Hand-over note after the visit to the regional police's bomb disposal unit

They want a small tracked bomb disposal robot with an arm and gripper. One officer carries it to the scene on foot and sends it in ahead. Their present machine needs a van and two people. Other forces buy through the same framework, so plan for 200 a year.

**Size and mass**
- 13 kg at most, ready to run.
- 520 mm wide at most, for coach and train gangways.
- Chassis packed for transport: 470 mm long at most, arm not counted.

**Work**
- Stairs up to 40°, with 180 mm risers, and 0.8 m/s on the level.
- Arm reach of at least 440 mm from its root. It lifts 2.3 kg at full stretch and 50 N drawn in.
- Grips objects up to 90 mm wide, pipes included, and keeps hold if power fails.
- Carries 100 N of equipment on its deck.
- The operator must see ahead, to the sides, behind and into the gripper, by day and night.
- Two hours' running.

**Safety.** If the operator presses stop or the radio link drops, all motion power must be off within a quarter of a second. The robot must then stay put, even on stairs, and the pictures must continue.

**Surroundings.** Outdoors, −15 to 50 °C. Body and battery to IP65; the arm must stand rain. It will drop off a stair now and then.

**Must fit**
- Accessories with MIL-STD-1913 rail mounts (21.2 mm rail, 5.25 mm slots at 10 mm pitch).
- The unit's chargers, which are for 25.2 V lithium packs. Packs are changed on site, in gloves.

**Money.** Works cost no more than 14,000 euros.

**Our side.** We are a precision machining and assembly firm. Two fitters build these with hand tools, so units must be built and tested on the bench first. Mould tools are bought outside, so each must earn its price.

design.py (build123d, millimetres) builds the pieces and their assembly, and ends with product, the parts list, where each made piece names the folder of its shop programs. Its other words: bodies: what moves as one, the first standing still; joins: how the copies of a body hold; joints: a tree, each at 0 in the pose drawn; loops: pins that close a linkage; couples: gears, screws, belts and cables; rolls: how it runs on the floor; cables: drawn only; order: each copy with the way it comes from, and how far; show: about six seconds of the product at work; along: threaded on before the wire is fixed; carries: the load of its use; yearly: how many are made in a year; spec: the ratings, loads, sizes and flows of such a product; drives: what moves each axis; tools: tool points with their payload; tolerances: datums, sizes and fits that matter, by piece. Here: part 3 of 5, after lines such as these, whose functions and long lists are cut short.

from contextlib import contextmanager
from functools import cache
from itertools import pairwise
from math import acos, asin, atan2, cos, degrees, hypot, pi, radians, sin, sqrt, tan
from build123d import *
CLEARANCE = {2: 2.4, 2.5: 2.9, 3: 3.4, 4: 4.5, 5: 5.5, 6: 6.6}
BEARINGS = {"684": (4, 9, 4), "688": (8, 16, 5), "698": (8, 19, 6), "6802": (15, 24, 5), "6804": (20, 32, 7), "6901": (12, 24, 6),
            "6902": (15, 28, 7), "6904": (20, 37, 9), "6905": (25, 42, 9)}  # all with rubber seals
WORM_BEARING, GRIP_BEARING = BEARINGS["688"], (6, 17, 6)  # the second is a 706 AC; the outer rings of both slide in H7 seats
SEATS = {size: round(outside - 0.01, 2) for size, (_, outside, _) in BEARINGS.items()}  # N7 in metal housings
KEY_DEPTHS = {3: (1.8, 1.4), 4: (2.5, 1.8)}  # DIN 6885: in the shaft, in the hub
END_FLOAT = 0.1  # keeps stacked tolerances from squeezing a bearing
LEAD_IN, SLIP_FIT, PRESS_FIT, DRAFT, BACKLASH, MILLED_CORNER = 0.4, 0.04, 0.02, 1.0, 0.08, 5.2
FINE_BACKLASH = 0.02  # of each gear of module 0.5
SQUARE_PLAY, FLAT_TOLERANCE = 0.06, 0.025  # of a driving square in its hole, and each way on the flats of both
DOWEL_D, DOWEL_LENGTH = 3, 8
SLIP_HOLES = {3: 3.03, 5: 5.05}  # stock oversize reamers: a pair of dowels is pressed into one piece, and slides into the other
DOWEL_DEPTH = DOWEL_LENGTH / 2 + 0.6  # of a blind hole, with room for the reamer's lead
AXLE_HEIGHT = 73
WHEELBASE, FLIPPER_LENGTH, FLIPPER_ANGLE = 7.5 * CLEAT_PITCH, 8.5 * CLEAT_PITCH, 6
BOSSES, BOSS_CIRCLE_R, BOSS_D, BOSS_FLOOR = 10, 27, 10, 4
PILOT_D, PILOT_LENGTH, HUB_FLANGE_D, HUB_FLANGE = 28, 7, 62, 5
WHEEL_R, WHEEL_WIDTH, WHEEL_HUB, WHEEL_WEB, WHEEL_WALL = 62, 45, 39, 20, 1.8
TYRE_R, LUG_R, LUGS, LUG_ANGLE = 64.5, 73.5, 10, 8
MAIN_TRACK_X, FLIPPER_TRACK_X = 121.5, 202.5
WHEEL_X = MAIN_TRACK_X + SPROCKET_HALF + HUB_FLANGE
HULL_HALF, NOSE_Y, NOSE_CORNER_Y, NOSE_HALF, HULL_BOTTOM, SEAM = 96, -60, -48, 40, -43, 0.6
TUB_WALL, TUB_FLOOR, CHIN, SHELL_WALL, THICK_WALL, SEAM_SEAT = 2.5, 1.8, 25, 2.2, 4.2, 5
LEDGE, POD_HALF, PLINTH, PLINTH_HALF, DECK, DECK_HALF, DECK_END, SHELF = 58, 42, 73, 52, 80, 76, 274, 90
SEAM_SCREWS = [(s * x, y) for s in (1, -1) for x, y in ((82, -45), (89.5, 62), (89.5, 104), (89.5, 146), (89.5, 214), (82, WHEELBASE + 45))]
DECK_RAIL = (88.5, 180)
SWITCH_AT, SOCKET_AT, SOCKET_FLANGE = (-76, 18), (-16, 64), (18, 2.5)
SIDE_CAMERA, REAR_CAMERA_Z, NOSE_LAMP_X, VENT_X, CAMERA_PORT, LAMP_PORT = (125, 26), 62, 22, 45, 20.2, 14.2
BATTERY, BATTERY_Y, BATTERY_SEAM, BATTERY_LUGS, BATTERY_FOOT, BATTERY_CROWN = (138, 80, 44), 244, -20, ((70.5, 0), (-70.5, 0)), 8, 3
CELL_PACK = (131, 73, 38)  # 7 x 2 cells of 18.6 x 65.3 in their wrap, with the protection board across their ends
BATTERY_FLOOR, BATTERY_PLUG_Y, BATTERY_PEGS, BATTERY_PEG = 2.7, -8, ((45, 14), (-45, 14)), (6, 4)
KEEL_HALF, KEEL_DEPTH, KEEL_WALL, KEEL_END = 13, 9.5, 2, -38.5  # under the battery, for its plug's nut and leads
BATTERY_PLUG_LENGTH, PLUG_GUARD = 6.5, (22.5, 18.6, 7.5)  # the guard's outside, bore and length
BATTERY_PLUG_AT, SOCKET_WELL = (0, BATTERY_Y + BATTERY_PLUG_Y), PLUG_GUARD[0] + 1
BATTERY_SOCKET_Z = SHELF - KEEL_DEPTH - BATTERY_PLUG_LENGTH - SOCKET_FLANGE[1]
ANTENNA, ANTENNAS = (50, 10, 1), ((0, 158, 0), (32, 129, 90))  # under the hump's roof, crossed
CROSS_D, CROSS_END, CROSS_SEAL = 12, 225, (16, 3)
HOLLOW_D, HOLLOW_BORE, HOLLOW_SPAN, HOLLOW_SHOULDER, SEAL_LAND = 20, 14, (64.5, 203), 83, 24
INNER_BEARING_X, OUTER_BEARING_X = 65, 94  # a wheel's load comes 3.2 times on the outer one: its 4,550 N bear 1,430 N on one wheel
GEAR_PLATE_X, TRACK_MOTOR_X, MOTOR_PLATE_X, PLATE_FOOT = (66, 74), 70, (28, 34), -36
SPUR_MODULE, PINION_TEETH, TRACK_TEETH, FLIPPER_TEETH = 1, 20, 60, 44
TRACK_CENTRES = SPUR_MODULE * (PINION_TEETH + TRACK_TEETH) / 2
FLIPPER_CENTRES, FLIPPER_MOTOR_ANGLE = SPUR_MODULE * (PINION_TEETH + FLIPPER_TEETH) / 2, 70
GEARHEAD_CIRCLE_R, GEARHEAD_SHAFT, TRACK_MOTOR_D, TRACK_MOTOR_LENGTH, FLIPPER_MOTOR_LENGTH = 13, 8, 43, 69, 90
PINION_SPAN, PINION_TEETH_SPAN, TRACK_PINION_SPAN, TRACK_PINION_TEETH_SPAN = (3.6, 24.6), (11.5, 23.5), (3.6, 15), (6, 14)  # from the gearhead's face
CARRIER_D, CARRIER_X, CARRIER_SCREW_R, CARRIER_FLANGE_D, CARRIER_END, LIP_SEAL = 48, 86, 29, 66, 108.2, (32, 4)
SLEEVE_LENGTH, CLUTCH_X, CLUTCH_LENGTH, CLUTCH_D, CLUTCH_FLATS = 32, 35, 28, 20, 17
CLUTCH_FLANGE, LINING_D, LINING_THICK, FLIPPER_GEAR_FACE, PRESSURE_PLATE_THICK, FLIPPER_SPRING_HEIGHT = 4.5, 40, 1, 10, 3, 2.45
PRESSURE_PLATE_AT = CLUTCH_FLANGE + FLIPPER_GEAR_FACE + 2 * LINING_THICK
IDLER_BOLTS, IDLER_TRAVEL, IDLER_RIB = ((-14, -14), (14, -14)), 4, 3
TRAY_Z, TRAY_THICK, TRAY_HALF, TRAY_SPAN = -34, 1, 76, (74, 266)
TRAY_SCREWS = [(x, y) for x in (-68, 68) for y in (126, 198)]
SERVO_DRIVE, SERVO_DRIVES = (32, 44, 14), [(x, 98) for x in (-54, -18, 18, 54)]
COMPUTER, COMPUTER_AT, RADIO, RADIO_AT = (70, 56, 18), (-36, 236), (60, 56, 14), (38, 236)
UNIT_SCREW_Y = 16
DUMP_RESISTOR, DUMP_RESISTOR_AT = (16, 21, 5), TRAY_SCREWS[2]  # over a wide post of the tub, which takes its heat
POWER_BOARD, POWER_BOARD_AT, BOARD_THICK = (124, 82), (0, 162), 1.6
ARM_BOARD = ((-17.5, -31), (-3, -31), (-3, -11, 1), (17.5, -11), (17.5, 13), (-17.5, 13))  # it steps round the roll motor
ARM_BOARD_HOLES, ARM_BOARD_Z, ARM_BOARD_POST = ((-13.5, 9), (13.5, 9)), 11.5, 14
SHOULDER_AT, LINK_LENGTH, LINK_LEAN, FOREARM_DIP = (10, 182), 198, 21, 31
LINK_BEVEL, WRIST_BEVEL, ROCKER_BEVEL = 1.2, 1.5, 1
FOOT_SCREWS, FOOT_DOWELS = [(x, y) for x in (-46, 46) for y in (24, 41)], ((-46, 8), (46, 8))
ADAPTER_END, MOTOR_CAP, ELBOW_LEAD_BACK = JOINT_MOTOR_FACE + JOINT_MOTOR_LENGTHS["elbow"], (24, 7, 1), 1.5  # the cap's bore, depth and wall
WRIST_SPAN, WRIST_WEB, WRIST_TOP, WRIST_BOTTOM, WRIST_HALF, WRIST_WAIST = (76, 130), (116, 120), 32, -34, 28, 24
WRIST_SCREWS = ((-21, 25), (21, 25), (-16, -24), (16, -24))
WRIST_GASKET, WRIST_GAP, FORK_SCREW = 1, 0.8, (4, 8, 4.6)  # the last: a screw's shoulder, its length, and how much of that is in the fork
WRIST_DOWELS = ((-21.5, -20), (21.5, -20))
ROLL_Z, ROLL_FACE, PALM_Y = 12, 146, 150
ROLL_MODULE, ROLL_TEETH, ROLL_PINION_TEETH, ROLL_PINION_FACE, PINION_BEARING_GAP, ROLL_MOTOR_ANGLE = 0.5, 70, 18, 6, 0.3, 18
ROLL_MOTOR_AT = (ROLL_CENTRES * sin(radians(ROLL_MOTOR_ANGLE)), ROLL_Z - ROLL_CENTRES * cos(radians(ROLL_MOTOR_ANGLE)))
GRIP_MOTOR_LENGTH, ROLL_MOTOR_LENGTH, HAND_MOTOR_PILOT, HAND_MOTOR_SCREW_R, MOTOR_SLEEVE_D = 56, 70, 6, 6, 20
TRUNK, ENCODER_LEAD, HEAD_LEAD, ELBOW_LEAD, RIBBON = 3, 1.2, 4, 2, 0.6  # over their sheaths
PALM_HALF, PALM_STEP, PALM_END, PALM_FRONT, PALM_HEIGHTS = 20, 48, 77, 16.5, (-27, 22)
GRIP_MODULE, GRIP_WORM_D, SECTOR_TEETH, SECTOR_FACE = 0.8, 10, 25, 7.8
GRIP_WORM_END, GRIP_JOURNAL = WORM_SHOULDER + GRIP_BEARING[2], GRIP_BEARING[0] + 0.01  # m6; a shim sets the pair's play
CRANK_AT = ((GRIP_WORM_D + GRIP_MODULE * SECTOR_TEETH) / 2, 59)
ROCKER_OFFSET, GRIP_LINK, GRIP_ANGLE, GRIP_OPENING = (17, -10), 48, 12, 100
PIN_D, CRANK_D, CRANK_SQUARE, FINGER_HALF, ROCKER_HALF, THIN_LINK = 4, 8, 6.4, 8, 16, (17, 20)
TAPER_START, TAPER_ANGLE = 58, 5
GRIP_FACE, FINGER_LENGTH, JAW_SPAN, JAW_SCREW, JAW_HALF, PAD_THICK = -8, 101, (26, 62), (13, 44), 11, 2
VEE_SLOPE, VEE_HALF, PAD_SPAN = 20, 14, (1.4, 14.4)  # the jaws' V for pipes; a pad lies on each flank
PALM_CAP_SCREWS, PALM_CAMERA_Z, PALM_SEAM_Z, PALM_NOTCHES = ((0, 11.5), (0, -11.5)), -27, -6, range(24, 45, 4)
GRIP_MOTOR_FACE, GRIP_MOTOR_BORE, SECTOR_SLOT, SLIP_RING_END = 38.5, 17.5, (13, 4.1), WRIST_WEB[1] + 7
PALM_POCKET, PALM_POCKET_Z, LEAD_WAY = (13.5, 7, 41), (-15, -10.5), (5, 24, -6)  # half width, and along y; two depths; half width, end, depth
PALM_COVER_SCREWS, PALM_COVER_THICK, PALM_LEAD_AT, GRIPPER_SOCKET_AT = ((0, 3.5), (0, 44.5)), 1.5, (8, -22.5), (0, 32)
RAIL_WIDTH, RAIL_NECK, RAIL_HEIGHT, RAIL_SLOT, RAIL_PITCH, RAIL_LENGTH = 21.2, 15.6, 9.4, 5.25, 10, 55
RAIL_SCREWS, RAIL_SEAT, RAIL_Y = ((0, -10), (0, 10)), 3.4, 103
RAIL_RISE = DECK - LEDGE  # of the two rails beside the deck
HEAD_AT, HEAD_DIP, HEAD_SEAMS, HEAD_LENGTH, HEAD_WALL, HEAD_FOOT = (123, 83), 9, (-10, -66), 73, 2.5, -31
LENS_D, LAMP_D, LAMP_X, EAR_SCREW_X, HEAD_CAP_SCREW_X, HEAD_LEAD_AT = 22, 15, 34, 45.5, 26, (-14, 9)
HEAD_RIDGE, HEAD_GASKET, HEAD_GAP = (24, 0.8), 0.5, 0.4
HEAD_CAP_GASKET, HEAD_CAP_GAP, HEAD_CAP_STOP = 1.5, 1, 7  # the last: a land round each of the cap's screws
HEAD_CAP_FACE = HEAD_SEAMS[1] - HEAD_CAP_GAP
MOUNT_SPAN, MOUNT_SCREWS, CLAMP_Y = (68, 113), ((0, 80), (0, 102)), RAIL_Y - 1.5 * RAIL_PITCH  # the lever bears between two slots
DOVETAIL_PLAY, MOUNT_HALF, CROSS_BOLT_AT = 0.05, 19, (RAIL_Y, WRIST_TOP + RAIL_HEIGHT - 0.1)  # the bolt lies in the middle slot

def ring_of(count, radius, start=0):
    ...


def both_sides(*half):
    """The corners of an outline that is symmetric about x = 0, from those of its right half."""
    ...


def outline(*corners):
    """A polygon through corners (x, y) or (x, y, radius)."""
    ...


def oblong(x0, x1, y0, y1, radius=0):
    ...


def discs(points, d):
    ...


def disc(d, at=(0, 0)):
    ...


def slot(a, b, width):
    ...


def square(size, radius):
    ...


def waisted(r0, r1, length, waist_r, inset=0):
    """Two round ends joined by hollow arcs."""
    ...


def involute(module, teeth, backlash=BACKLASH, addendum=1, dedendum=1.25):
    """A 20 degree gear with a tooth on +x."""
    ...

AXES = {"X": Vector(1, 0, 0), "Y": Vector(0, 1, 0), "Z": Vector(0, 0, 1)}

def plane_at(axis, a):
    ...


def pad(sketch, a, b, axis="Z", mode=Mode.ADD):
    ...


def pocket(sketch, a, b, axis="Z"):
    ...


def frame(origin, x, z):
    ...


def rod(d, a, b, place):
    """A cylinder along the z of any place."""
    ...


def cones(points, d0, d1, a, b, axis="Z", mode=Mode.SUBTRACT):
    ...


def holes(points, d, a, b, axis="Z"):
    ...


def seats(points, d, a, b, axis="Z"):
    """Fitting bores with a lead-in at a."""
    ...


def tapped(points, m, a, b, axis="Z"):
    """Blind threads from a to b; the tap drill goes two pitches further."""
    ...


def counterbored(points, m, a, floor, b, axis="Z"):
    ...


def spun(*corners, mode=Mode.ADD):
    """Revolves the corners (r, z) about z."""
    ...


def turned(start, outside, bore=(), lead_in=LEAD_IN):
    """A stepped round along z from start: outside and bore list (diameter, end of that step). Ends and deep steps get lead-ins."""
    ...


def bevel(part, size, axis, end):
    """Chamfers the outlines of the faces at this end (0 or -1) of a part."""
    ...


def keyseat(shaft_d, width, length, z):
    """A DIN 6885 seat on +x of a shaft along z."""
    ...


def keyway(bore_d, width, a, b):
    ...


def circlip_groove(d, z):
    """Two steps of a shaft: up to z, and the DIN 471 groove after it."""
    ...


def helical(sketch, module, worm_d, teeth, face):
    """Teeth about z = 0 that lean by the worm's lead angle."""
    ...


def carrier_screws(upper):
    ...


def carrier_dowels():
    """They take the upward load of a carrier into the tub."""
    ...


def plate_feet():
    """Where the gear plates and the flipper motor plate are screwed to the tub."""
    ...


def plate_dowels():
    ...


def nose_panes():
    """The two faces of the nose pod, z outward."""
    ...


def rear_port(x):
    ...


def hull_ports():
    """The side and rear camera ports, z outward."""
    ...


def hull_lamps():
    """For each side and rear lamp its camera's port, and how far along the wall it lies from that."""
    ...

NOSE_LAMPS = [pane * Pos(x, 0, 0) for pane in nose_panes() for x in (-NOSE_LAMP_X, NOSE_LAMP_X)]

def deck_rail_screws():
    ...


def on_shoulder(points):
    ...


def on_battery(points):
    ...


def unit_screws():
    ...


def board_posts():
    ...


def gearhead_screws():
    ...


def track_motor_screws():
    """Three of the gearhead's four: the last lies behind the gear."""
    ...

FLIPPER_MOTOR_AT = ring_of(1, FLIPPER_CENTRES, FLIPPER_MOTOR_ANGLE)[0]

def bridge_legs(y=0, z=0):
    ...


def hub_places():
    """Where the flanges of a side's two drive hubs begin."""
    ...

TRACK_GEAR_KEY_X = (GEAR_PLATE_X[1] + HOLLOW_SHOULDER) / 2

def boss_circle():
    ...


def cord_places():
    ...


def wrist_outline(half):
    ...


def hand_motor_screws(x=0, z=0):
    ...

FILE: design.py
def make_arm_board():
    """Drives the roll and the grip."""
    with BuildPart() as board:
        pad(outline(*ARM_BOARD), 0, BOARD_THICK)
        holes(ARM_BOARD_HOLES, 3.2, 0, BOARD_THICK)
    return board.part


def make_roll_housing():
    back, seat, width = WRIST_SPAN[1], SEATS["6804"], BEARINGS["6804"][2]
    with BuildPart() as housing:
        pad(wrist_outline(WRIST_HALF), back, ROLL_FACE, "Y")
        bevel(housing, WRIST_BEVEL, Axis.Y, -1)
        seats([(0, ROLL_Z)], seat, ROLL_FACE, ROLL_FACE - width, "Y")
        seats([(0, ROLL_Z)], seat, back, back + 1 + width, "Y")
        holes([(0, ROLL_Z)], 28.5, back, ROLL_FACE, "Y")
        counterbored(WRIST_SCREWS, 3, ROLL_FACE, back + 10, back, "Y")
        holes([(0, -19)], 18, ROLL_FACE, ROLL_FACE - 2, "Y")
        # Two dowels set the gears' centres, and a bearing carries the motor's shaft beyond its pinion; the pocket is for lightness
        holes(WRIST_DOWELS, SLIP_HOLES[DOWEL_D], back, back + DOWEL_DEPTH, "Y")
        holes([ROLL_MOTOR_AT], SEATS["684"], back, back + PINION_BEARING_GAP + BEARINGS["684"][2], "Y")
        holes([ROLL_MOTOR_AT], 7, back, back + 6, "Y")
        pocket(outline((11, -31, 4), (11, -16, 3), (0, -16, 4), (0, -7, 3), (-12, -7, 6), (-25, -1, 4), (-25, -15, 4), (-11, -19, 3), (-11, -31, 4)),
               back, ROLL_FACE - 4.5, "Y")
    return housing.part


def make_roll_spindle():
    """The slip ring's ribbon runs through it, beside the grip motor."""
    gear = WRIST_SPAN[1] + 1 - 8
    with BuildPart() as spindle:
        turned(gear - 2.5, [*circlip_groove(20, gear - 1.3), (20, ROLL_FACE), (23.6, ROLL_FACE + 0.6), (36, PALM_Y), (26 - SLIP_FIT, PALM_Y + 10)],
               [(8, SLIP_RING_END), (13, gear + 6.5), (GRIP_MOTOR_BORE, PALM_Y + 10)])
        keyseat(20, 3, 6, gear + 3)
        holes([(0, PALM_Y + 5)], 3, -14, 14, "X")
    return spindle.part


def make_roll_gear(to_grind=0):
    with BuildPart() as gear:
        turned(0, [(26, 6.5), (23.6, 8)], [(20 + SLIP_FIT - to_grind, 8)])
        pad(involute(ROLL_MODULE, ROLL_TEETH, FINE_BACKLASH) - disc(24), 1.5, 6.5)
        keyway(20, 3, 0, 8)
    return gear.part


def flatted_bore():
    """Fits the 4 mm shaft of the roll motor, with its flat and room for the retaining compound."""
    return disc(4 + SLIP_FIT) & oblong(-3, 1.5 + SLIP_FIT / 2, -3, 3)


def make_roll_pinion():
    with BuildPart() as gear:
        pad(involute(ROLL_MODULE, ROLL_PINION_TEETH, FINE_BACKLASH) - flatted_bore(), 0, ROLL_PINION_FACE)
    return gear.part


# ---------------------------------------------------------------- Gripper

def mirrored(point):
    return [point, (-point[0], point[1])]


ROCKER_AT = (CRANK_AT[0] + ROCKER_OFFSET[0], CRANK_AT[1] + ROCKER_OFFSET[1])


SECTOR_SET = 360 / SECTOR_TEETH
SECTOR_SKEW = SECTOR_SET / 4  # one sector is turned over, so that both mesh with a single start
CRANK_PIN_ANGLE = SECTOR_SET + GRIP_ANGLE - 90


def sector_slot(inset=0):
    (length, half), y = SECTOR_SLOT, CRANK_AT[1]
    return oblong(y - length + inset, y + length - inset, inset - half, half - inset, 3.1 - inset)


def palm_front():
    return outline(*both_sides((PALM_HALF, PALM_STEP), (PALM_HALF, 70, 4), (13, PALM_END, 3)))


def palm_pocket():
    half, back, front = PALM_POCKET
    return oblong(-half, half, back, front, 4.2)


def lead_way():
    return oblong(-LEAD_WAY[0], LEAD_WAY[0], PALM_POCKET[1], LEAD_WAY[1], 4.2)


def palm_cover_plan():
    return oblong(4 - PALM_HALF, PALM_HALF - 4, 0.3, PALM_STEP - 0.3, 3) - discs(PALM_COVER_SCREWS, CLEARANCE[2.5])


def make_palm_cover():
    """Closes the room under the palm."""
    with BuildPart() as cover:
        pad(palm_cover_plan(), 0, PALM_COVER_THICK)
    return cover.part


def make_palm_gasket():
    """Of the same sheet as the wrist's."""
    with BuildPart() as gasket:
        pad(palm_cover_plan() - palm_pocket(), -WRIST_GASKET / 2, WRIST_GASKET / 2)
    return gasket.part


def make_palm():
    (low, high), (x, y), seat = PALM_HEIGHTS, ROCKER_AT, CRANK_AT[1] - GRIP_WORM_END
    with BuildPart() as palm:
        pad(outline(*both_sides((PALM_HALF, low, 4), (PALM_HALF, high, 4))), 0, PALM_STEP, "Y")
        pad(palm_front(), -PALM_FRONT, PALM_FRONT)
        pad(slot((-x, y), (x, y), 11), -FINGER_HALF, FINGER_HALF)
        pocket(oblong(-12, 12, -4, PALM_STEP + 4), high, high - 2)  # the trough between the two ribs on top
        for at in PALM_NOTCHES:
            pocket(oblong(-PALM_HALF, PALM_HALF, at - 1.1, at + 1.1), high, high - 0.8)
        for s in (1, -1):  # the seam along each side
            pocket(slot((2, PALM_SEAM_Z), (y - 8, PALM_SEAM_Z), 1.6), s * PALM_HALF, s * (PALM_HALF - 0.4), "X")
        seats([(0, 0)], 26, 0, 10.3, "Y")
        holes([(0, 0)], GRIP_MOTOR_BORE, 0, GRIP_MOTOR_FACE, "Y")
        holes([(0, 0)], HAND_MOTOR_PILOT, 0, PALM_END, "Y")
        seats([(0, 0)], GRIP_BEARING[1], PALM_END, seat, "Y")
        holes([(0, 0)], 11, seat, seat - 0.4, "Y")
        counterbored(hand_motor_screws(), 2, seat, seat - 2.1, GRIP_MOTOR_FACE, "Y")
        # Underneath lies the room for the gripper's plug and the slack of its leads; the lead way opens it to the spindle's mouth
        half, _, front = PALM_POCKET
        pocket(palm_pocket(), low, PALM_POCKET_Z[0])
        pocket(oblong(-half, half, 13, front, 4.2), low, PALM_POCKET_Z[1])
        pocket(lead_way(), low, LEAD_WAY[2])
        tapped(PALM_COVER_SCREWS, 2.5, low, low + 7)
        pocket(sector_slot(), -x - 9, x + 9, "X")
        seats(mirrored(CRANK_AT), CRANK_D, PALM_FRONT, -PALM_FRONT)
        holes(mirrored(ROCKER_AT), PIN_D, -FINGER_HALF, FINGER_HALF)
        for s in (1, -1):
            counterbored([(5, 0)], 3, s * PALM_HALF, s * (PALM_HALF - 3.2), s * 10, "X")
        holes([PALM_LEAD_AT], 5, PALM_STEP, front - 2, "Y")
        tapped(PALM_CAP_SCREWS, 3, PALM_END, PALM_END - 7, "Y")
    return palm.part

def make_sector_cover():
    """Bonded over each end of the sectors' slot, it keeps the grease in and the grit out."""
    room, wall, (length, half) = CRANK_AT[0] + 8, 1.5, SECTOR_SLOT
    with BuildPart() as cover:
        pad(oblong(CRANK_AT[0], room + wall, ROCKER_AT[1] + 5.5, CRANK_AT[1] + length + wall, 0) - palm_front(), -half - wall, half + wall)
        pocket(sector_slot(), 0, room, "X")
        pad(sector_slot(0.05), room, room + wall, "X")
    return cover.part


def make_palm_cap():
    """Closes the worm's bore over a shim that takes the play out of its bearings, and carries the camera under the palm."""
    with BuildPart() as cap:
        pad(outline(*both_sides((13, PALM_CAMERA_Z - 6, 2), (13, PALM_CAMERA_Z + 6, 2), (5, PALM_CAMERA_Z + 6, 1), (5, -15, 2), (11.5, -6, 4),
                                (11.5, 6, 4), (5, 16, 3))), 0, 3)
        holes([(0, PALM_CAMERA_Z)], 4, 0, 3)
        holes([*PALM_CAP_SCREWS, *mirrored((8, PALM_CAMERA_Z))], CLEARANCE[3], 0, 3)
    return cap.part


def make_sector():
    """A helical gear with teeth on its -x side only, pinned to the crank shaft.
    It meets the worm at a point, so its teeth are case-hardened: a full grip puts 2,700 MPa on a flank at rest and 140 on a root."""
    with BuildPart() as sector:
        helical(involute(GRIP_MODULE, SECTOR_TEETH), GRIP_MODULE, GRIP_WORM_D, SECTOR_TEETH, SECTOR_FACE)
        add(sector_blank(GRIP_MODULE), mode=Mode.INTERSECT)
    return sector.part


def sector_blank(spare=0):
    plan = Rot(0, 0, -SECTOR_SKEW) * outline((6.5, -3.5, 3), (6.5, 3.5, 3), (-3.5, 12), (-12, 12), (-12, -12), (-3.5, -12))
    with BuildPart() as blank:
        pad(plan & disc(GRIP_MODULE * (SECTOR_TEETH + 2) + spare), -SECTOR_FACE / 2 - spare, SECTOR_FACE / 2 + spare)
        holes([(0, 0)], CRANK_D, -SECTOR_FACE, SECTOR_FACE)
        add(rod(2.5, -6.5, 7, Rot(0, 0, -SECTOR_SKEW) * Rot(0, 90, 0)), mode=Mode.SUBTRACT)
    return blank.part


def crank_blank():
    end = THIN_LINK[1] - 0.2
    with BuildPart() as blank:
        turned(-end, [(CRANK_D - SLIP_FIT, end)], lead_in=0.2)
        for s in (1, -1):
            tapped([(0, 0)], 3, s * end, s * (end - 7))
    return blank.part


def make_crank_shaft():
    with BuildPart() as shaft:
        add(crank_blank())
        for s in (1, -1):
            pocket(disc(12) - square(CRANK_SQUARE - SQUARE_PLAY, 1.7), s * THIN_LINK[1], s * THIN_LINK[0])
        add(rod(2.5, -5, 5, Rot(0, 0, CRANK_PIN_ANGLE) * Rot(0, 90, 0)), mode=Mode.SUBTRACT)
    return shaft.part


def make_thin_link():
    thick = THIN_LINK[1] - THIN_LINK[0]
    with BuildPart() as link:
        pad(waisted(6, 4.5, GRIP_LINK, 200), 0, thick)
        pocket(square(CRANK_SQUARE, 1.6), 0, thick)
        holes([(GRIP_LINK, 0)], PIN_D, 0, thick)
    return link.part


def make_rocker():
    """The deep outer link, forked over the palm's lug and over the finger."""
    ends = [(0, 0), (GRIP_LINK, 0)]
    with BuildPart() as rocker:
        pad(outline((-5.5, -5.5, 4), (GRIP_LINK + 5.5, -5.5, 4), (GRIP_LINK + 5.5, 5.5, 4), (-5.5, 5.5, 4)), -ROCKER_HALF, ROCKER_HALF)
        for end in (0, -1):
            bevel(rocker, ROCKER_BEVEL, Axis.Z, end)
        for a, b in ((-12, 9), (GRIP_LINK - 11, GRIP_LINK + 12)):
            pocket(oblong(a, b, -FINGER_HALF - 0.15, FINGER_HALF + 0.15, 3.2), -6, 6, "Y")
        pocket(oblong(-12, GRIP_LINK + 12, -FINGER_HALF - 0.15, FINGER_HALF + 0.15), 6, -2.5, "Y")
        holes(ends, PIN_D, -ROCKER_HALF, ROCKER_HALF)
    return rocker.part


def make_finger():
    """From the thin links' pin: x outward, y to the tip."""
    x, y = ROCKER_OFFSET
    with BuildPart() as finger:
        plan = [(x + 5, y - 4.5, 4.4), (x + 5, TAPER_START, 20), (GRIP_FACE + 4, FINGER_LENGTH, 1), (GRIP_FACE, FINGER_LENGTH, 1),
                (GRIP_FACE, FINGER_LENGTH - 8, 2), (7, 66, 5), (7, 14, 5), (-5.5, 5, 4.5), (-5.5, -5, 4.5), (x - 8, y + 3, 4), (x - 4, y - 4.5, 3)]
        pad(outline(*plan), -FINGER_HALF, FINGER_HALF)
        taper = [(-20, FINGER_HALF), (TAPER_START, FINGER_HALF), (FINGER_LENGTH, FINGER_HALF - (FINGER_LENGTH - TAPER_START) * tan(radians(TAPER_ANGLE)))]
        pad(outline(*taper, *((u, -v) for u, v in reversed(taper))), -20, 30, "X", Mode.INTERSECT)
        pad(disc(9), -THIN_LINK[0] + 0.15, THIN_LINK[0] - 0.15)
        for s in (1, -1):
            pocket(slot((14.5, 4), (14.5, 18), 9), s * FINGER_HALF, s * 2)
        holes([(0, 0), ROCKER_OFFSET], PIN_D, -THIN_LINK[0], THIN_LINK[0])
        holes([JAW_SCREW], CLEARANCE[3], -FINGER_HALF, FINGER_HALF)
        holes([(-1, 4), (15, 0), (25, -4)], 2.5, x + 5, x + 3.5, "X")
        holes([(FINGER_LENGTH - 4, 0)], 2, x, GRIP_FACE, "X")
    return finger.part


VEE_ROOT = (GRIP_FACE + PAD_THICK + VEE_HALF * tan(radians(VEE_SLOPE)), JAW_SCREW[1])


def make_jaw():
    """Straddles the finger; its V, with a rubber pad on each flank, keeps a pipe from swinging."""
    face, middle = GRIP_FACE + PAD_THICK, JAW_SCREW[1]
    with BuildPart() as jaw:
        pad(outline((face, JAW_SPAN[0], 1), (7, JAW_SPAN[0], 2), (19, middle - 5, 4), (19, middle + 5, 4), (7, JAW_SPAN[1], 2), (face, JAW_SPAN[1], 1),
                    (face, middle + VEE_HALF), (*VEE_ROOT, 3.2), (face, middle - VEE_HALF)), -JAW_HALF, JAW_HALF)
        pocket(oblong(7, 30, 0, 99), -FINGER_HALF - 0.05, FINGER_HALF + 0.05)
        for s in (1, -1):
            pocket(Pos(1.7, middle + s * 11.5) * oblong(-3.3, 3.3, -4.5, 4.5, 3.2), -JAW_HALF, JAW_HALF)
            for y in (middle - 4.5, middle + 4.5):  # the grooves between its ribs
                pocket(oblong(face, 20, y - 0.8, y + 0.8), s * JAW_HALF, s * (JAW_HALF - 0.5))
        holes([JAW_SCREW], CLEARANCE[3], JAW_HALF, 0)
        holes([JAW_SCREW], 3, 0, -JAW_HALF)
    return jaw.part


def make_grip_pad():
    with BuildPart() as rubber:
        pad(oblong(*PAD_SPAN, -JAW_HALF + 1, JAW_HALF - 1, 2), 0, PAD_THICK)
    return rubber.part


# ---------------------------------------------------------------- Rails and camera head

def rail_slots():
    return [k * RAIL_PITCH for k in range(-2, 3)]


def rail_section():
    edge, neck, top = RAIL_WIDTH / 2, RAIL_NECK / 2, RAIL_HEIGHT
    return outline(*both_sides((neck, 0), (neck, 3.3), (edge, 3.3 + edge - neck), (edge, top - 2.7), (edge - 2.7, top)))


def make_rail():
    """MIL-STD-1913: 21.2 across the flanks, slots of 5.25 at 10."""
    edge, top = RAIL_WIDTH / 2, RAIL_HEIGHT
    with BuildPart() as rail:
        pad(rail_section(), -RAIL_LENGTH / 2, RAIL_LENGTH / 2, "Y")
        for y in rail_slots():
            pocket(oblong(-edge, edge, y - RAIL_SLOT / 2, y + RAIL_SLOT / 2), top, top - 3)
        counterbored(RAIL_SCREWS, 3, top, RAIL_SEAT, 0)
    return rail.part


def make_rail_riser():
    """Lifts a rail level with the deck, so that wide mounts pass over it; the windows are for lightness."""
    half = RAIL_LENGTH / 2
    with BuildPart() as riser:
        pad(oblong(-RAIL_NECK / 2, RAIL_NECK / 2, -half, half), 0, RAIL_RISE)
        for y0, y1 in ((4 - half, -14), (-6, 6), (14, half - 4)):
            pocket(oblong(y0, y1, 3, RAIL_RISE - 3, 4.2), -RAIL_NECK, RAIL_NECK, "X")
        holes(RAIL_SCREWS, CLEARANCE[3], 0, RAIL_RISE)
    return riser.part


def head_place():
    """The middle of the head's face, in the forearm."""
    return Pos(0, *HEAD_AT) * Rot(-HEAD_DIP, 0, 0)


def mount_top(y):
    foot = (head_place() * Pos(0, 0, HEAD_FOOT)).position
    return foot.Z + (foot.Y - y) * tan(radians(HEAD_DIP))


MOUNT_NECK = RAIL_NECK / 2 + 0.1 + DOVETAIL_PLAY  # half the dovetail's mouth, 0.1 above the foot of the rail's flanks


def make_head_mount():
    """A wedge that slides onto the wrist's rail; a cross bolt in one of the rail's slots keys it, and the lever takes up the play."""
    (back, front), low, roof = MOUNT_SPAN, WRIST_TOP + 3.4, WRIST_TOP + RAIL_HEIGHT
    with BuildPart() as mount:
        pad(outline((back + 6, low), (front, low), (front, mount_top(front)), (back, mount_top(back)), (back, roof + 5)), -MOUNT_HALF, MOUNT_HALF, "X")
        neck = MOUNT_NECK
        pocket(outline(*both_sides((neck, low), (neck + roof - low, roof))), back, front, "Y")
        counterbored(MOUNT_SCREWS, 3, low, roof + 6, 99)
        for s in (1, -1):  # under the head's foot
            pocket(oblong(s * 5.5, s * (MOUNT_HALF - 2.5), back + 6, RAIL_Y - 4, 4.2), 99, roof + 2.5)
        holes([(CLAMP_Y, WRIST_TOP + 6.6)], 4, -MOUNT_HALF, -9, "X")
        counterbored([CROSS_BOLT_AT], 5, MOUNT_HALF, MOUNT_HALF - 3, -8, "X")
        holes([CROSS_BOLT_AT], 5, -8, -MOUNT_HALF, "X")
    return mount.part


def head_outline(inset=0, ears=True):
    w = inset
    ear = [(38 - w, -12 + w, 2), (50 - w, -10 + w, 5), (50 - w, 10 - w, 5), (38 - w, 12 - w, 2)] if ears else []
    return outline(*both_sides((0, -25.5 + w, 120), (36 - w, -19 + w, 5 - w), *ear, (36 - w, 19 - w, 5 - w), (0, 24.5 - w, 120)))


def make_head_bezel():
    back, lamps = HEAD_SEAMS[0] + HEAD_GAP, mirrored((LAMP_X, 0))
    with BuildPart() as bezel:
        pad(head_outline(), back, 0, "Y")
        fillet(bezel.edges().group_by(Axis.Y)[-1], 1.5)
        pad(head_outline(HEAD_WALL + 0.2, False) - head_outline(HEAD_WALL + 1.8, False) - discs(lamps, 19), back, back - 3, "Y")
        cones([(0, 0)], 40, LENS_D + 1.3, 0, -2.5, "Y")
        holes([(0, 0)], LENS_D + 1.3, 0, -4, "Y")
        holes([(0, 0)], 20.3, 0, back, "Y")
        cones(lamps, 25, LAMP_D + 1.3, 0, -1, "Y")
        holes(lamps, LAMP_D + 1.3, 0, -3, "Y")
        holes(lamps, 14.2, 0, back, "Y")
        holes(mirrored((EAR_SCREW_X, 0)), 4, back, back + 7, "Y")
    return bezel.part


def make_head_gasket():
    """Silicone sheet between the bezel and the shell, squeezed by a fifth."""
    with BuildPart() as gasket:
        pad(head_outline(0.2) - head_outline(HEAD_WALL, False), -HEAD_GASKET / 2, HEAD_GASKET / 2)
        holes(mirrored((LAMP_X, 0)), 15, -1, 1)
        holes(mirrored((EAR_SCREW_X, 0)), CLEARANCE[3], -1, 1)
    return gasket.part


def head_foot_screws():
    """Where the mount's screws enter the head's foot, in the head; z is along them."""
    return [head_place().inverse() * Pos(x, y, mount_top(y)) for x, y in MOUNT_SCREWS]


def make_head_shell():
    (front, back), ear_end = HEAD_SEAMS, -23
    with BuildPart() as shell:
        loft([plane_at("Y", front) * head_outline(0, False), plane_at("Y", back) * head_outline(1.5, False)], ruled=True)
        ridge = lambda inset: head_outline(inset - HEAD_RIDGE[1], False) & oblong(-HEAD_RIDGE[0], HEAD_RIDGE[0], 0, 40)
        loft([plane_at("Y", front - 3) * ridge(0), plane_at("Y", back) * ridge(1.5)], ruled=True)
        pad(head_outline() & oblong(-60, 60, -13, 13), front, ear_end, "Y")
        pad(oblong(-41.5, 41.5, -12, -3, 2), ear_end, back + 12, "Y")
        pad(oblong(-20, 20, -52, -12, 2), HEAD_FOOT, -20)
        with BuildPart(mode=Mode.SUBTRACT):
            loft([plane_at("Y", front) * head_outline(HEAD_WALL, False), plane_at("Y", back) * head_outline(HEAD_WALL + 1.5, False)], ruled=True)
            holes(mirrored((HEAD_CAP_SCREW_X + 2, 0)), 11, back, back + 10, "Y")
        holes(mirrored((LAMP_X, 0)), 15, front, ear_end + 2.5, "Y")
        holes(mirrored((EAR_SCREW_X, 0)), CLEARANCE[3], front, ear_end, "Y")
        holes(mirrored((HEAD_CAP_SCREW_X, 0)), 4, back, back + 7, "Y")
        holes(mirrored((13, HEAD_FOOT + 4)), 4, -12, -16, "Y")
        add([rod(4, -1, 7.5, place) for place in head_foot_screws()], mode=Mode.SUBTRACT)
    return shell.part


def make_head_cap():
    """Carries the camera, and comes down on two lands when its gasket is squeezed."""
    front, screws = HEAD_SEAMS[1], mirrored((HEAD_CAP_SCREW_X, 0))
    with BuildPart() as cap:
        pad(head_outline(1.5, False), HEAD_CAP_FACE, -HEAD_LENGTH, "Y")
        fillet(cap.edges().group_by(Axis.Y)[0], 3)
        pad(discs(screws, HEAD_CAP_STOP), HEAD_CAP_FACE, front, "Y")
        counterbored(screws + mirrored((9, -6)), 3, -HEAD_LENGTH, front - 3.5, front, "Y")
        holes([HEAD_LEAD_AT], 8, -HEAD_LENGTH, front, "Y")
    return cap.part


def make_head_cap_gasket():
    """Closed-cell sponge sheet between the shell and the cap, squeezed by a third."""
    screws, half = mirrored((HEAD_CAP_SCREW_X, 0)), HEAD_CAP_GASKET / 2
    with BuildPart() as gasket:
        pad(head_outline(1.7, False) - head_outline(HEAD_WALL + 1.5, False), -half, half)
        pad(discs(screws, 2 * HEAD_CAP_STOP), -half, half)
        holes(screws, HEAD_CAP_STOP + 0.4, -1, 1)
    return gasket.part


# ---------------------------------------------------------------- Bought parts, modelled by their outsides

def make_round(start, outside, bore=()):
    with BuildPart() as part:
        turned(start, outside, bore, lead_in=0)
    return part.part


def make_ring(bore, outside, width):
    return make_round(0, [(outside, width)], [(bore, width)])


def make_screw(standard, m, length):
    head = {"ISO4762": [(0.9 * m, 0), (0.9 * m, m)], "ISO7380": [(0.95 * m, 0), (0.95 * m, 0.1 * m), (0.4 * m, 0.55 * m)],
            "ISO10642": [(1.12 * m, 0)], "ISO4026": [(m / 2, 0)]}[standard]
    with BuildPart() as screw:
        spun((0, -length), (m / 2, -length), *([(m / 2, -0.62 * m if standard == "ISO10642" else 0)] if standard != "ISO4026" else []), *head, (0, head[-1][1]))
        pocket(outline(*ring_of(6, 0.32 * m)), head[-1][1], head[-1][1] - 0.35 * m)
    return screw.part


def make_hex_screw(m, length):
    across, height = {3: (5.5, 2), 5: (8, 3.5)}[m]
    with BuildPart() as screw:
        pad(disc(m), -length, 0)
        pad(outline(*ring_of(6, across / sqrt(3))), 0, height)
    return screw.part


def make_fitted_bolt():
    d, length, _ = FORK_SCREW
    with BuildPart() as bolt:
        turned(-length - 5, [(3, -length), (d - 0.01, 0), (6, 3)], lead_in=0)
        pocket(outline(*ring_of(6, 1.15)), 3, 1.2)
    return bolt.part


def make_grommet(outside, *bores):
    """outside: where it starts, and its steps; bores: (diameter, offset) of the leads that it grips."""
    with BuildPart() as grommet:
        turned(outside[0], outside[1:], lead_in=0)
        for d, offset in bores:
            holes([(0, offset)], d, outside[0], outside[-1][1])
    return grommet.part


def make_motor_cap():
    """Stretched over the elbow's motor adapter, it covers the motor's tail and the notches, and grips the lead; z is from its floor."""
    bore, depth, wall = MOTOR_CAP
    with BuildPart() as cap:
        turned(-depth, [(bore + 2 * wall, wall)], [(bore, 0), (0, wall)], lead_in=0)
        holes([(0, -ELBOW_LEAD_BACK)], ELBOW_LEAD, 0, bore, "Y")
    return cap.part


def make_inner_ring(bore, outside, width):
    land = bore + 0.32 * (outside - bore)
    return make_round(0, [(land, width / 2 - 0.65), (land - 0.6, width / 2 + 0.65), (land, width)], [(bore, width)])


def make_outer_ring(bore, outside, width):
    """With its seals, and its row of balls, which runs in the inner ring's track."""
    land, lip = outside - 0.32 * (outside - bore), bore + 0.32 * (outside - bore) + 0.2
    return make_round(0, [(outside, width)], [(land, 0.3), (lip, width / 2 - 0.6), (lip - 0.7, width / 2 + 0.6), (lip, width - 0.3), (land, width)])


def make_o_ring(bore, cord):
    with BuildPart() as ring:
        Torus((bore + cord) / 2, cord / 2)
    return ring.part


def make_key(width, length):
    with BuildPart() as key:
        pad(slot((0, (width - length) / 2 + 0.05), (0, (length - width) / 2 - 0.05), width), 0, width, "X")
    return key.part


def make_clip(groove, outside, thick, gap):
    with BuildPart() as clip:
        pad(disc(outside) - disc(groove) - oblong(0, outside, -gap / 2, gap / 2), 0, thick)
    return clip.part


def make_clevis_pin(grip):
    """With a head, and a groove for a DIN 6799 clip."""
    return make_round(-grip - 2, [(PIN_D - SLIP_FIT, -grip - 0.75), (3.2, -grip - 0.1), (PIN_D - SLIP_FIT, 0), (7, 1.5)])


def make_slotted_nut(thread, outside, thick):
    with BuildPart() as nut:
        turned(0, [(outside, thick)], [(thread, thick)], lead_in=0)
        for k in range(4):
            pocket(Rot(0, 0, 90 * k) * oblong(outside / 2 - 2, outside, -2, 2), 0, thick)
    return nut.part


def make_disc_spring(bore, outside, thick, height):
    with BuildPart() as spring:
        spun((outside / 2, 0), (outside / 2, thick), (bore / 2, height), (bore / 2, height - thick))
    return spring.part


def make_gearmotor(sections, shaft_d, screws, m):
    """Its face is z = 0 and its body lies behind: sections list (diameter, end), from the back."""
    with BuildPart() as motor:
        turned(sections[0], sections[1:], lead_in=0)
        holes([(0, 0)], shaft_d + 0.1, -5, 5)
        holes(screws, m, 0, -5)
    return motor.part


def make_motor_shaft(d, length, flat=0, tang=0):
    with BuildPart() as shaft:
        turned(-4.9, [(d, length)], lead_in=0)
        if flat:
            pocket(oblong(d / 2 - 0.5, d, -d, d), length, length - flat)
        if tang:
            pocket(disc(2 * d) - oblong(-tang / 2, tang / 2, -d, d), length, length - 4)
    return shaft.part


def make_keyed_shaft(length, span, end_thread=0):
    """A 32 mm gearhead's shaft, with its collar and its DIN 6885 key in the middle of this span."""
    middle, half, top = sum(span) / 2, (span[1] - span[0]) / 2 - 2.5, GEARHEAD_SHAFT / 2 + 3 - KEY_DEPTHS[3][0]
    with BuildPart() as shaft:
        turned(-4.9, [(GEARHEAD_SHAFT - 0.02, 3.1), (10, span[0]), (GEARHEAD_SHAFT - 0.02, length)], lead_in=0)
        pad(slot((0, middle - half), (0, middle + half), 3), 0, top, "X")
        if end_thread:
            holes([(0, 0)], end_thread, length, length - 7)
    return shaft.part


def make_hand_motor(length):
    return make_gearmotor([-length, (16, 0), (HAND_MOTOR_PILOT - 0.02, 1.5)], 4, ring_of(3, HAND_MOTOR_SCREW_R), 2)


def make_unit(size):
    """A cased electronic unit with two M3 threads in its base and a plug on top."""
    with BuildPart() as unit:
        pad(oblong(-size[0] / 2, size[0] / 2, -size[1] / 2, size[1] / 2, 2), 0, size[2])
        pad(oblong(-13, 13, -4, 4), size[2], size[2] + 5)
        holes([(0, -UNIT_SCREW_Y), (0, UNIT_SCREW_Y)], 3, 0, 6)
    return unit.part


def make_dump_resistor():
    width, length, thick = DUMP_RESISTOR
    with BuildPart() as resistor:
        pad(oblong(-width / 2, width / 2, -5.5, length - 5.5, 0.5), 0, thick)
        holes([(0, 0)], 3.6, 0, thick)
    return resistor.part


def make_block(width, height, a, b, radius=1):
    with BuildPart() as block:
        pad(oblong(-width / 2, width / 2, -height / 2, height / 2, radius), a, b)
    return block.part


def make_gripper_socket():
    with BuildPart() as socket:
        pad(oblong(-4.5, 4.5, -2.6, 2.6, 0.5), 0, 5.5)
        pocket(oblong(-3.22, 3.22, -1.62, 1.62, 0.4), 1.5, 5.5)
    return socket.part


def make_zoom_camera():
    with BuildPart() as camera:
        pad(oblong(-15, 15, -14, 15, 2), HEAD_SEAMS[1], -20, "Y")
        pad(disc(20), -20, -4.2, "Y")
        holes(mirrored((9, -6)), 3, HEAD_SEAMS[1], HEAD_SEAMS[1] + 6, "Y")
    return camera.part


def make_palm_camera():
    with BuildPart() as camera:
        pad(oblong(-13, 13, -6, 6, 2), 0, 21)
        holes([(0, 0)], 8, 21, 20)
        holes(mirrored((8, 0)), 3, 0, 6)
    return camera.part


def make_clamp_lever():
    """An M4 adjustable lever; z = 0 is its tip."""
    with BuildPart() as lever:
        turned(0, [(4, 12), (9, 18)], lead_in=0)
        pad(outline((0, -3.5), (32, -2.5, 2), (32, 2.5, 2), (0, 3.5)), 14, 18)
    return lever.part


# ---------------------------------------------------------------- Where each copy sits, and the order of assembly

COPIES, JOINS, STEPS = {}, [], [[]]
OVER = Rot(180, 0, 0)  # turns a piece over
ALONG_X, ALONG_Y = frame((0, 0, 0), (0, 1, 0), (1, 0, 0)), frame((0, 0, 0), (1, 0, 0), (0, 1, 0))
SIDES = {1: "left", -1: "right"}

HULL = Pos(0, 0, AXLE_HEIGHT)
SHOULDER = Pos(0, *SHOULDER_AT)
LINK_WAY = Vector(0, -sin(radians(LINK_LEAN)), cos(radians(LINK_LEAN)))
ELBOW_AT = SHOULDER.position + LINK_WAY * LINK_LENGTH
FOREARM = Pos(ELBOW_AT) * Rot(FOREARM_DIP, 0, 0) * Rot(0, 0, 180)
PALM = FOREARM * Pos(0, PALM_Y, ROLL_Z)
HEAD = FOREARM * head_place()
FLIPPER_WAY = Vector(0, -cos(radians(FLIPPER_ANGLE)), sin(radians(FLIPPER_ANGLE)))


def point(place, *at):
    return [round(v, 3) for v in (place * Pos(*(at or (0, 0, 0)))).position]


def way(place, *along):
    return [round(v, 5) for v in (place * Pos(*(along or (0, 0, 1)))).position - place.position]


def moves(place, *steps):
    """Straight moves in the axes of a place, for a way in."""
    return [way(place, *move) for move in steps]


def up(z):
    return Pos(0, 0, z)


def spin(angle):
    return Rot(0, 0, angle)


def each(place, points, z=0):
    return [place * Pos(x, y, z) for x, y in points]


def facing(place, axis, points, a, sign=1):
    """Places on a face square to the axis, z along it or against it."""
    across = {"X": (0, 1, 0), "Y": (1, 0, 0), "Z": (1, 0, 0)}[axis]
    return [place * frame(plane_at(axis, a).from_local_coords(p), across, AXES[axis] * sign) for p in points]


def outboard(s, y=0, x_way=(0, 1, 0)):
    """An axle's line on side s: z counts outward from the centre line."""
    return frame((0, y, AXLE_HEIGHT), x_way, (s, 0, 0))


def copy(piece, body, place):
    name = f"{piece}-{len(COPIES.setdefault(piece, [])) + 1}"
    COPIES[piece].append((name, body, place))
    return name


def join(a, b, kind):
    JOINS.append([a, b, kind])


def step(names, direction=None, travel=80, **more):
    STEPS[-1].append({"put": names, **({"from": direction, "travel": travel} if direction and STEPS[-1] else {}), **more})


def fit(piece, body, places, along=(0, 0, 1), travel=80, to=None, **more):
    """Puts one copy, or several parallel ones, from this way of their own; to: the copy and the join that hold them."""
    many = isinstance(places, list)
    places = places if many else [places]
    names = [copy(piece, body, place) for place in places]
    step(names, along and way(places[0], *along), travel, **more)
    for name in names if to else ():
        join(name, *to)
    return names if many else names[0]


def fit_pair(pieces, bodies, places, along=(0, 0, 1), travel=80, **more):
    """The fixed and the moving part of a bought unit."""
    names = [copy(*args) for args in zip(pieces, bodies, places)]
    step(names, along and way(places[0], *along), travel, **more)
    return names


def fit_bearing(size, bodies, place, along=(0, 0, 1), travel=80):
    """bodies and result: outer ring, inner ring."""
    return fit_pair([f"Bearing {size} outer", f"Bearing {size} inner"], bodies, [place, place], along, travel)


def fit_key(name, body, shaft, shaft_d, place):
    return fit(name, body, place * Pos(shaft_d / 2 - KEY_DEPTHS[int(name[4])][0], 0, 0), (1, 0, 0), 20, (shaft, "press"))


@contextmanager
def group(name, direction, travel=120, **more):
    """What is put inside is built aside, and goes in as one."""
    STEPS.append([])
    yield
    steps = STEPS.pop()
    STEPS[-1].append({"group": name, "steps": steps})
    step(["@" + name], direction, travel, **more)


DOWN, UP, BACK, AHEAD = (0, 0, -1), (0, 0, 1), (0, -1, 0), (0, 1, 0)
NAMED, PLANETS = {}, []  # the copies that drives, couples and wheels refer to


def fit_spur_motor(kind, body, face, toward, screw, screws, seat, gear, gear_way=(), **more):
    """A 32 mm gearmotor behind its plate, and its pinion with a gap toward the gear, which lies at this angle; returns the shaft's place."""
    rotor = face * spin(toward - 90 + 180 / PINION_TEETH)
    NAMED[body] = fit_pair([kind, kind + " shaft"], ["hull", body], [face * spin(45 if len(screws) == 3 else 0), rotor], None if more else DOWN, 100, **more)
    fit(screw, "hull", each(face, screws, seat))
    NAMED[body + " pinion"] = fit(gear, body, rotor, None, path=gear_way) if gear_way else fit(gear, body, rotor)
    return rotor


def fit_track_motor(s, **more):
    body, face = SIDES[s] + " motor", outboard(s) * Pos(TRACK_CENTRES, 0, TRACK_MOTOR_X)
    rotor = fit_spur_motor("Track motor", body, face, 180, "Button screw M3x8", track_motor_screws(), GEAR_PLATE_X[1] - TRACK_MOTOR_X, "Track pinion",
                           [[s * (TRACK_PINION_SPAN[1] - TRACK_PINION_SPAN[0]), 0, 0], [0, 60, 0]], **more)
    fit("Wide washer M3", body, rotor * up(TRACK_PINION_SPAN[1]))
    fit("Button screw M3x6", body, rotor * up(TRACK_PINION_SPAN[1] + 0.8))


def fit_flipper_drive():
    axis = outboard(1)
    keyed, face = outboard(1, 0, FLIPPER_WAY), axis * Pos(*FLIPPER_MOTOR_AT, MOTOR_PLATE_X[0])
    shaft = fit("Cross shaft", "flippers", keyed)
    with group("flipper motor", [1, 0, 0], 260):
        plate = fit("Motor plate", "hull", axis * up(MOTOR_PLATE_X[0]))
        fit("Middle bush", "hull", axis * up(MOTOR_PLATE_X[1] + 1) * OVER, DOWN, to=(plate, "press"))
        NAMED["flipper encoder"] = fit_pair(["Shaft encoder", "Shaft encoder ring"], ["hull", "flippers"], [axis * up(MOTOR_PLATE_X[0] - 4)] * 2, DOWN)
        join(NAMED["flipper encoder"][0], plate, "glue")
        join(NAMED["flipper encoder"][1], shaft, "glue")
        fit_spur_motor("Flipper motor", "flipper motor", face, FLIPPER_MOTOR_ANGLE + 180, "Cap screw M3x6", gearhead_screws(), 2.5, "Pinion")
    fit_key("Key 4x18", "flippers", shaft, CROSS_D, keyed * up(CLUTCH_X + CLUTCH_LENGTH / 2))
    with group("flipper clutch", [1, 0, 0], 220):
        clutch = keyed * up(CLUTCH_X + END_FLOAT)
        hub_copy = fit("Clutch hub", "flippers", clutch)
        fit("Friction disc", "flippers", clutch * up(CLUTCH_FLANGE))
        NAMED["flipper gear"] = fit("Flipper gear", "flippers", axis * up(CLUTCH_X + END_FLOAT + CLUTCH_FLANGE + LINING_THICK) * spin(FLIPPER_MOTOR_ANGLE))
        fit("Friction disc", "flippers", clutch * up(PRESSURE_PLATE_AT - LINING_THICK))
        fit("Pressure plate", "flippers", clutch * up(PRESSURE_PLATE_AT))
        spring = clutch * up(PRESSURE_PLATE_AT + PRESSURE_PLATE_THICK)
        fit("Flipper disc spring", "flippers", spring)
        fit("Slotted nut M20", "flippers", spring * up(FLIPPER_SPRING_HEIGHT), to=(hub_copy, "glue"))
    with group("pinion bridge", [1, 0, 0], 220):
        bridge = fit("Pinion bridge", "hull", face)
        outer, _ = fit_bearing("698", ["hull", "flipper motor"], face * up(PINION_SPAN[1]), DOWN)
        join(outer, bridge, "press")
    return shaft


def fit_track_drive(s):
    """The left motor goes in past the clutch once its shaft is on; the right one comes with its shaft."""
    axis, body = outboard(s), SIDES[s] + " drive"
    with group(SIDES[s] + " hollow shaft", [s, 0, 0], 240):
        shaft = fit("Hollow shaft", body, axis)
        fit("Flanged bush", body, axis * up(HOLLOW_SPAN[0] - 1), DOWN, to=(shaft, "press"))
        fit("Outer bush", body, axis * up(HOLLOW_SPAN[1] - CROSS_SEAL[1] - 0.5) * OVER, DOWN, to=(shaft, "press"))
        fit_key("Key 3x8", body, shaft, HOLLOW_D, axis * up(TRACK_GEAR_KEY_X))
        NAMED[body + " gear"] = fit("Track gear", body, axis * up(GEAR_PLATE_X[1]), DOWN)
        inner = fit_bearing("6904", ["hull", body], axis * up(INNER_BEARING_X), DOWN)
        plate = fit("Gear plate", "hull", axis * up(GEAR_PLATE_X[0]), DOWN)
        outer = fit_bearing("6905", ["hull", body], axis * up(OUTER_BEARING_X), UP, 140)
        with group(SIDES[s] + " carrier", [s, 0, 0], 140):
            carrier = fit("Carrier", "hull", axis * spin(90 - 90 * s))
            fit("O-ring 45.6x1.5", "hull", axis * up(HULL_HALF - 2.95), DOWN)
            fit("Lip seal", "hull", axis * up(CARRIER_END - LIP_SEAL[1]), to=(carrier, "press"))
        for (outer_ring, inner_ring), seat in ((inner, plate), (outer, carrier)):
            join(outer_ring, seat, "press")
            join(inner_ring, shaft, "press")
        if s < 0:
            fit_track_motor(s)
    if s > 0:
        fit("Cap screw M4x45", "hull", facing(HULL, "X", bridge_legs(*FLIPPER_MOTOR_AT), MOTOR_PLATE_X[0], -1))
        fit_track_motor(s, path=[[-22, 0, 0], [0, 90, 0]])
    # The seal between the two shafts goes on last, on a thin sleeve that takes its lip over the key's seat
    fit("Cross shaft seal", body, axis * up(HOLLOW_SPAN[1] - CROSS_SEAL[1]), to=(shaft, "press"))
    return shaft

def fit_hull():
    tub = fit("Tub", "hull", HULL)
    fit("Dowel 3x8", "hull", each(HULL, plate_dowels(), PLATE_FOOT - DOWEL_LENGTH / 2), to=(tub, "press"))
    with group("front axle", UP, 200):
        cross_shaft = fit_flipper_drive()
        shafts = {s: fit_track_drive(s) for s in SIDES}
    fit("Countersunk screw M3x12", "hull", facing(HULL, "Z", plate_feet(), HULL_BOTTOM, -1))
    for s in SIDES:
        fit("Pull dowel 5x12", "hull", facing(HULL, "X", carrier_dowels(), s * (HULL_HALF + 4), s), to=(tub, "press"))
    tray = HULL * up(TRAY_Z)
    with group("electronics", UP):
        sheet = fit("Tray", "hull", tray)
        fit("Standoff M3x8", "hull", each(tray, board_posts()), DOWN, to=(sheet, "press"))
        fit("Servo drive", "hull", each(tray, SERVO_DRIVES, TRAY_THICK))
        fit("Computer", "hull", tray * Pos(*COMPUTER_AT, TRAY_THICK))
        fit("Radio", "hull", tray * Pos(*RADIO_AT, TRAY_THICK))
        fit("Button screw M3x6", "hull", facing(tray, "Z", unit_screws(), 0, -1))
        fit("Power board", "hull", tray * Pos(*POWER_BOARD_AT, 8))
        fit("Button screw M3x6", "hull", each(tray, board_posts(), 8 + BOARD_THICK))
    fit("Button screw M3x6", "hull", each(tray, [at for at in TRAY_SCREWS if at != DUMP_RESISTOR_AT], TRAY_THICK))
    fit("Dump resistor", "hull", tray * Pos(*DUMP_RESISTOR_AT, TRAY_THICK), None, path=[[3, 0, 0], [0, 0, 80]])
    fit("Cap screw M3x10", "hull", tray * Pos(*DUMP_RESISTOR_AT, TRAY_THICK + DUMP_RESISTOR[2]))
    fit("Nose gasket", "hull", HULL)
    fit("Main gasket", "hull", HULL)
    with group("shell", UP, 200):
        shell = fit("Hull shell", "hull", HULL)
        fit("Insert M5", "hull", each(HULL, on_shoulder(FOOT_SCREWS), PLINTH), to=(shell, "press"))
        fit("Insert M3", "hull", each(HULL, deck_rail_screws(), LEDGE) + each(HULL, on_battery(BATTERY_LUGS), SHELF), to=(shell, "press"))
        for s in SIDES:
            fit("Insert M3x4", "hull", facing(HULL, "X", carrier_screws(True), s * HULL_HALF, s), to=(shell, "press"))
        for port in [*hull_ports(), nose_panes()[0]]:
            fit("Hull camera", "hull", HULL * port * up(-0.2), to=(shell, "glue"))
        for port in NOSE_LAMPS:
            fit("Lamp", "hull", HULL * port * up(-0.2), to=(shell, "glue"))
        for port in hull_ports():
            fit("Lens window", "hull", HULL * port, to=(shell, "glue"))
        for port, x in hull_lamps():
            fit("Lamp", "hull", HULL * port * Pos(x, 0, -0.2), to=(shell, "glue"))
            fit("Lamp window", "hull", HULL * port * Pos(x, 0, 0), to=(shell, "glue"))
        for pane in nose_panes():
            fit("Nose window", "hull", HULL * pane, to=(shell, "glue"))
        fit("Main switch", "hull", HULL * Pos(*SWITCH_AT, LEDGE))
        fit("Switch nut", "hull", HULL * Pos(*SWITCH_AT, LEDGE - SHELL_WALL) * OVER, None, path=[[0, 0, -22], [30, 0, -10], [0, 0, -50]])
        for socket, at, z, wall in (("Arm socket", SOCKET_AT, PLINTH, THICK_WALL), ("Battery socket", BATTERY_PLUG_AT, BATTERY_SOCKET_Z, SHELL_WALL)):
            NAMED[socket] = fit(socket, "hull", HULL * Pos(*at, z))
            fit("Socket nut", "hull", HULL * Pos(*at, z - wall) * OVER)
        for x, y, angle in ANTENNAS:
            fit("Antenna", "hull", HULL * Pos(x, y, SHELF - SHELL_WALL) * spin(angle) * OVER, travel=120, to=(shell, "glue"))
        fit("Vent", "hull", HULL * rear_port(VENT_X), to=(shell, "snap"))
    fit("Cap screw M3x12", "hull", each(HULL, SEAM_SCREWS, SEAM_SEAT))
    for s in SIDES:
        for upper, length in ((True, 8), (False, 10)):  # a spanner reaches these behind the sprocket
            fit(f"Hex screw M3x{length}", "hull", facing(HULL, "X", carrier_screws(upper), s * (HULL_HALF + 4), s))
        riser = HULL * Pos(s * DECK_RAIL[0], DECK_RAIL[1], LEDGE)
        rail = riser * up(RAIL_RISE)
        fit("Rail riser", "hull", riser, (s, 0, 0))
        fit("Rail", "hull", rail, (s, 0, 0))
        fit("Cap screw M3x30", "hull", each(rail, RAIL_SCREWS, RAIL_SEAT))
    # It hugs the socket's flange, and the plug's guard squeezes it by a quarter: rain in the well stays off the contacts
    fit("O-ring 18x2", "hull", HULL * Pos(*BATTERY_PLUG_AT, (BATTERY_SOCKET_Z + SHELF - KEEL_DEPTH - PLUG_GUARD[2]) / 2))
    battery = HULL * Pos(0, BATTERY_Y, SHELF)
    with group("battery", UP):
        case = fit("Battery case", "hull", battery)
        plug = battery * Pos(0, BATTERY_PLUG_Y, -KEEL_DEPTH)
        fit("Battery plug", "hull", plug * OVER)
        fit("Socket nut", "hull", plug * up(KEEL_WALL), None, path=[[0, 0, 20], [0, -60, 0]])
        fit("Cell pack", "hull", facing(battery, "Y", [(0, BATTERY_FLOOR + CELL_PACK[2] / 2)], 0)[0], DOWN, to=(case, "glue"))
        fit("Battery cap", "hull", battery, BACK, to=(case, "glue"))
        for lug in each(battery, BATTERY_LUGS):
            ferrule, _ = fit_pair(["Ferrule", "Captive screw"], ["hull", "hull"], [lug, lug])
            join(ferrule, case, "press")
    return cross_shaft, shafts


def fit_halves(body, middle, side):
    """Two halves back to back, the first toward the hub's flange."""
    near, far = (middle * OVER, middle) if side > 0 else (middle, middle * OVER)
    return [fit("Sprocket half", body, near, DOWN), fit("Sprocket half", body, far)]


def fit_sprocket_screws(body, middle, side):
    fit("Cap screw M3x16", body, each(middle if side > 0 else middle * OVER, boss_circle()[1::2], BOSS_FLOOR))


def fit_wheel(name, body, axis):
    with group(name, way(axis)):
        wheel = fit("Wheel", body, axis * up(WHEEL_X))
        NAMED[name] = fit("Tyre", body, axis * up(WHEEL_X) * spin(-LUG_ANGLE * way(axis)[0]), to=(wheel, "glue"))
    fit("Cap screw M3x8", body, each(axis, boss_circle()[::2], WHEEL_X + BOSS_FLOOR))


def fit_track(side, piece, body, place):
    """An endless belt, moulded over its two cords. It is laid round its two sprockets while they are off their axles and stand closer together;
    all three then slide on as one, with the tensioner slack, so that no strand has to cross a guide rib."""
    name = f"{side} {piece.lower()}"
    with group(name, None, in_place="wound"):
        cords = fit(piece + " cord", body, [place * at for at in cord_places()])
        NAMED[name] = fit(piece, body, place, None, in_place="poured")  # the rubber is pressed round the cords
    for cord in cords:
        join(NAMED[name], cord, "overmould")


def fit_running_gear(s, shaft, cross_shaft):
    side, front, rear = SIDES[s], outboard(s), outboard(s, WHEELBASE)
    drive, idler = side + " drive", side + " idler"
    first_hub, second_hub = hub_places()
    fit_key("Key 3x14", drive, shaft, HOLLOW_D, front * up(first_hub + HUB_FLANGE / 2))
    fit("Idler axle", "hull", rear * spin(90 - 90 * s))
    bolts = facing(HULL, "X", [(WHEELBASE + y, z) for y, z in IDLER_BOLTS], s * (HULL_HALF + 5), s)
    fit("Washer M5", "hull", bolts)
    fit("Hex screw M5x14", "hull", [bolt * up(1) for bolt in bolts])  # a spanner reaches these from below with the track on
    end = WHEEL_X + WHEEL_HUB - 6
    with group(side + " main track on its sprockets", way(front), 160):
        fit("Drive hub", drive, front * up(first_hub))
        NAMED[drive + " sprocket"] = fit_halves(drive, front * up(MAIN_TRACK_X), -1)
        fit_sprocket_screws(drive, front * up(MAIN_TRACK_X), -1)
        with group(side + " idler", way(rear)):
            hub = fit("Idler hub", idler, rear * up(first_hub))
            for z, along in ((first_hub - PILOT_LENGTH, DOWN), (end - BEARINGS["6901"][2], UP)):
                outer, _ = fit_bearing("6901", [idler, "hull"], rear * up(z), along)
                join(outer, hub, "press")
            NAMED[idler + " sprocket"] = fit_halves(idler, rear * up(MAIN_TRACK_X), -1)
            fit_sprocket_screws(idler, rear * up(MAIN_TRACK_X), -1)
        fit_track(side, "Main track", "hull", outboard(1) * up(s * MAIN_TRACK_X))
    fit("Axle washer", "hull", rear * up(end + END_FLOAT))
    fit("Button screw M5x10", "hull", rear * up(end + END_FLOAT + 1.2))
    fit_wheel(side + " rear wheel", idler, rear)
    fit("Sleeve", drive, front * up(second_hub - PILOT_LENGTH - SLEEVE_LENGTH), travel=120)
    fit_key("Key 3x14", drive, shaft, HOLLOW_D, front * up(second_hub + HUB_FLANGE / 2))
    fit_wheel(side + " front wheel", drive, front)
    fit("Drive hub", drive, front * up(second_hub + HUB_FLANGE) * OVER, DOWN)
    fit("Circlip 20", drive, front * up(second_hub + HUB_FLANGE + PILOT_LENGTH + 0.05), to=(shaft, "snap"))
    fit("Thrust washer", drive, front * up(HOLLOW_SPAN[1]))
    fit_key("Key 4x18", "flippers", cross_shaft, CROSS_D, outboard(s, 0, FLIPPER_WAY) * up(CROSS_END - 11))
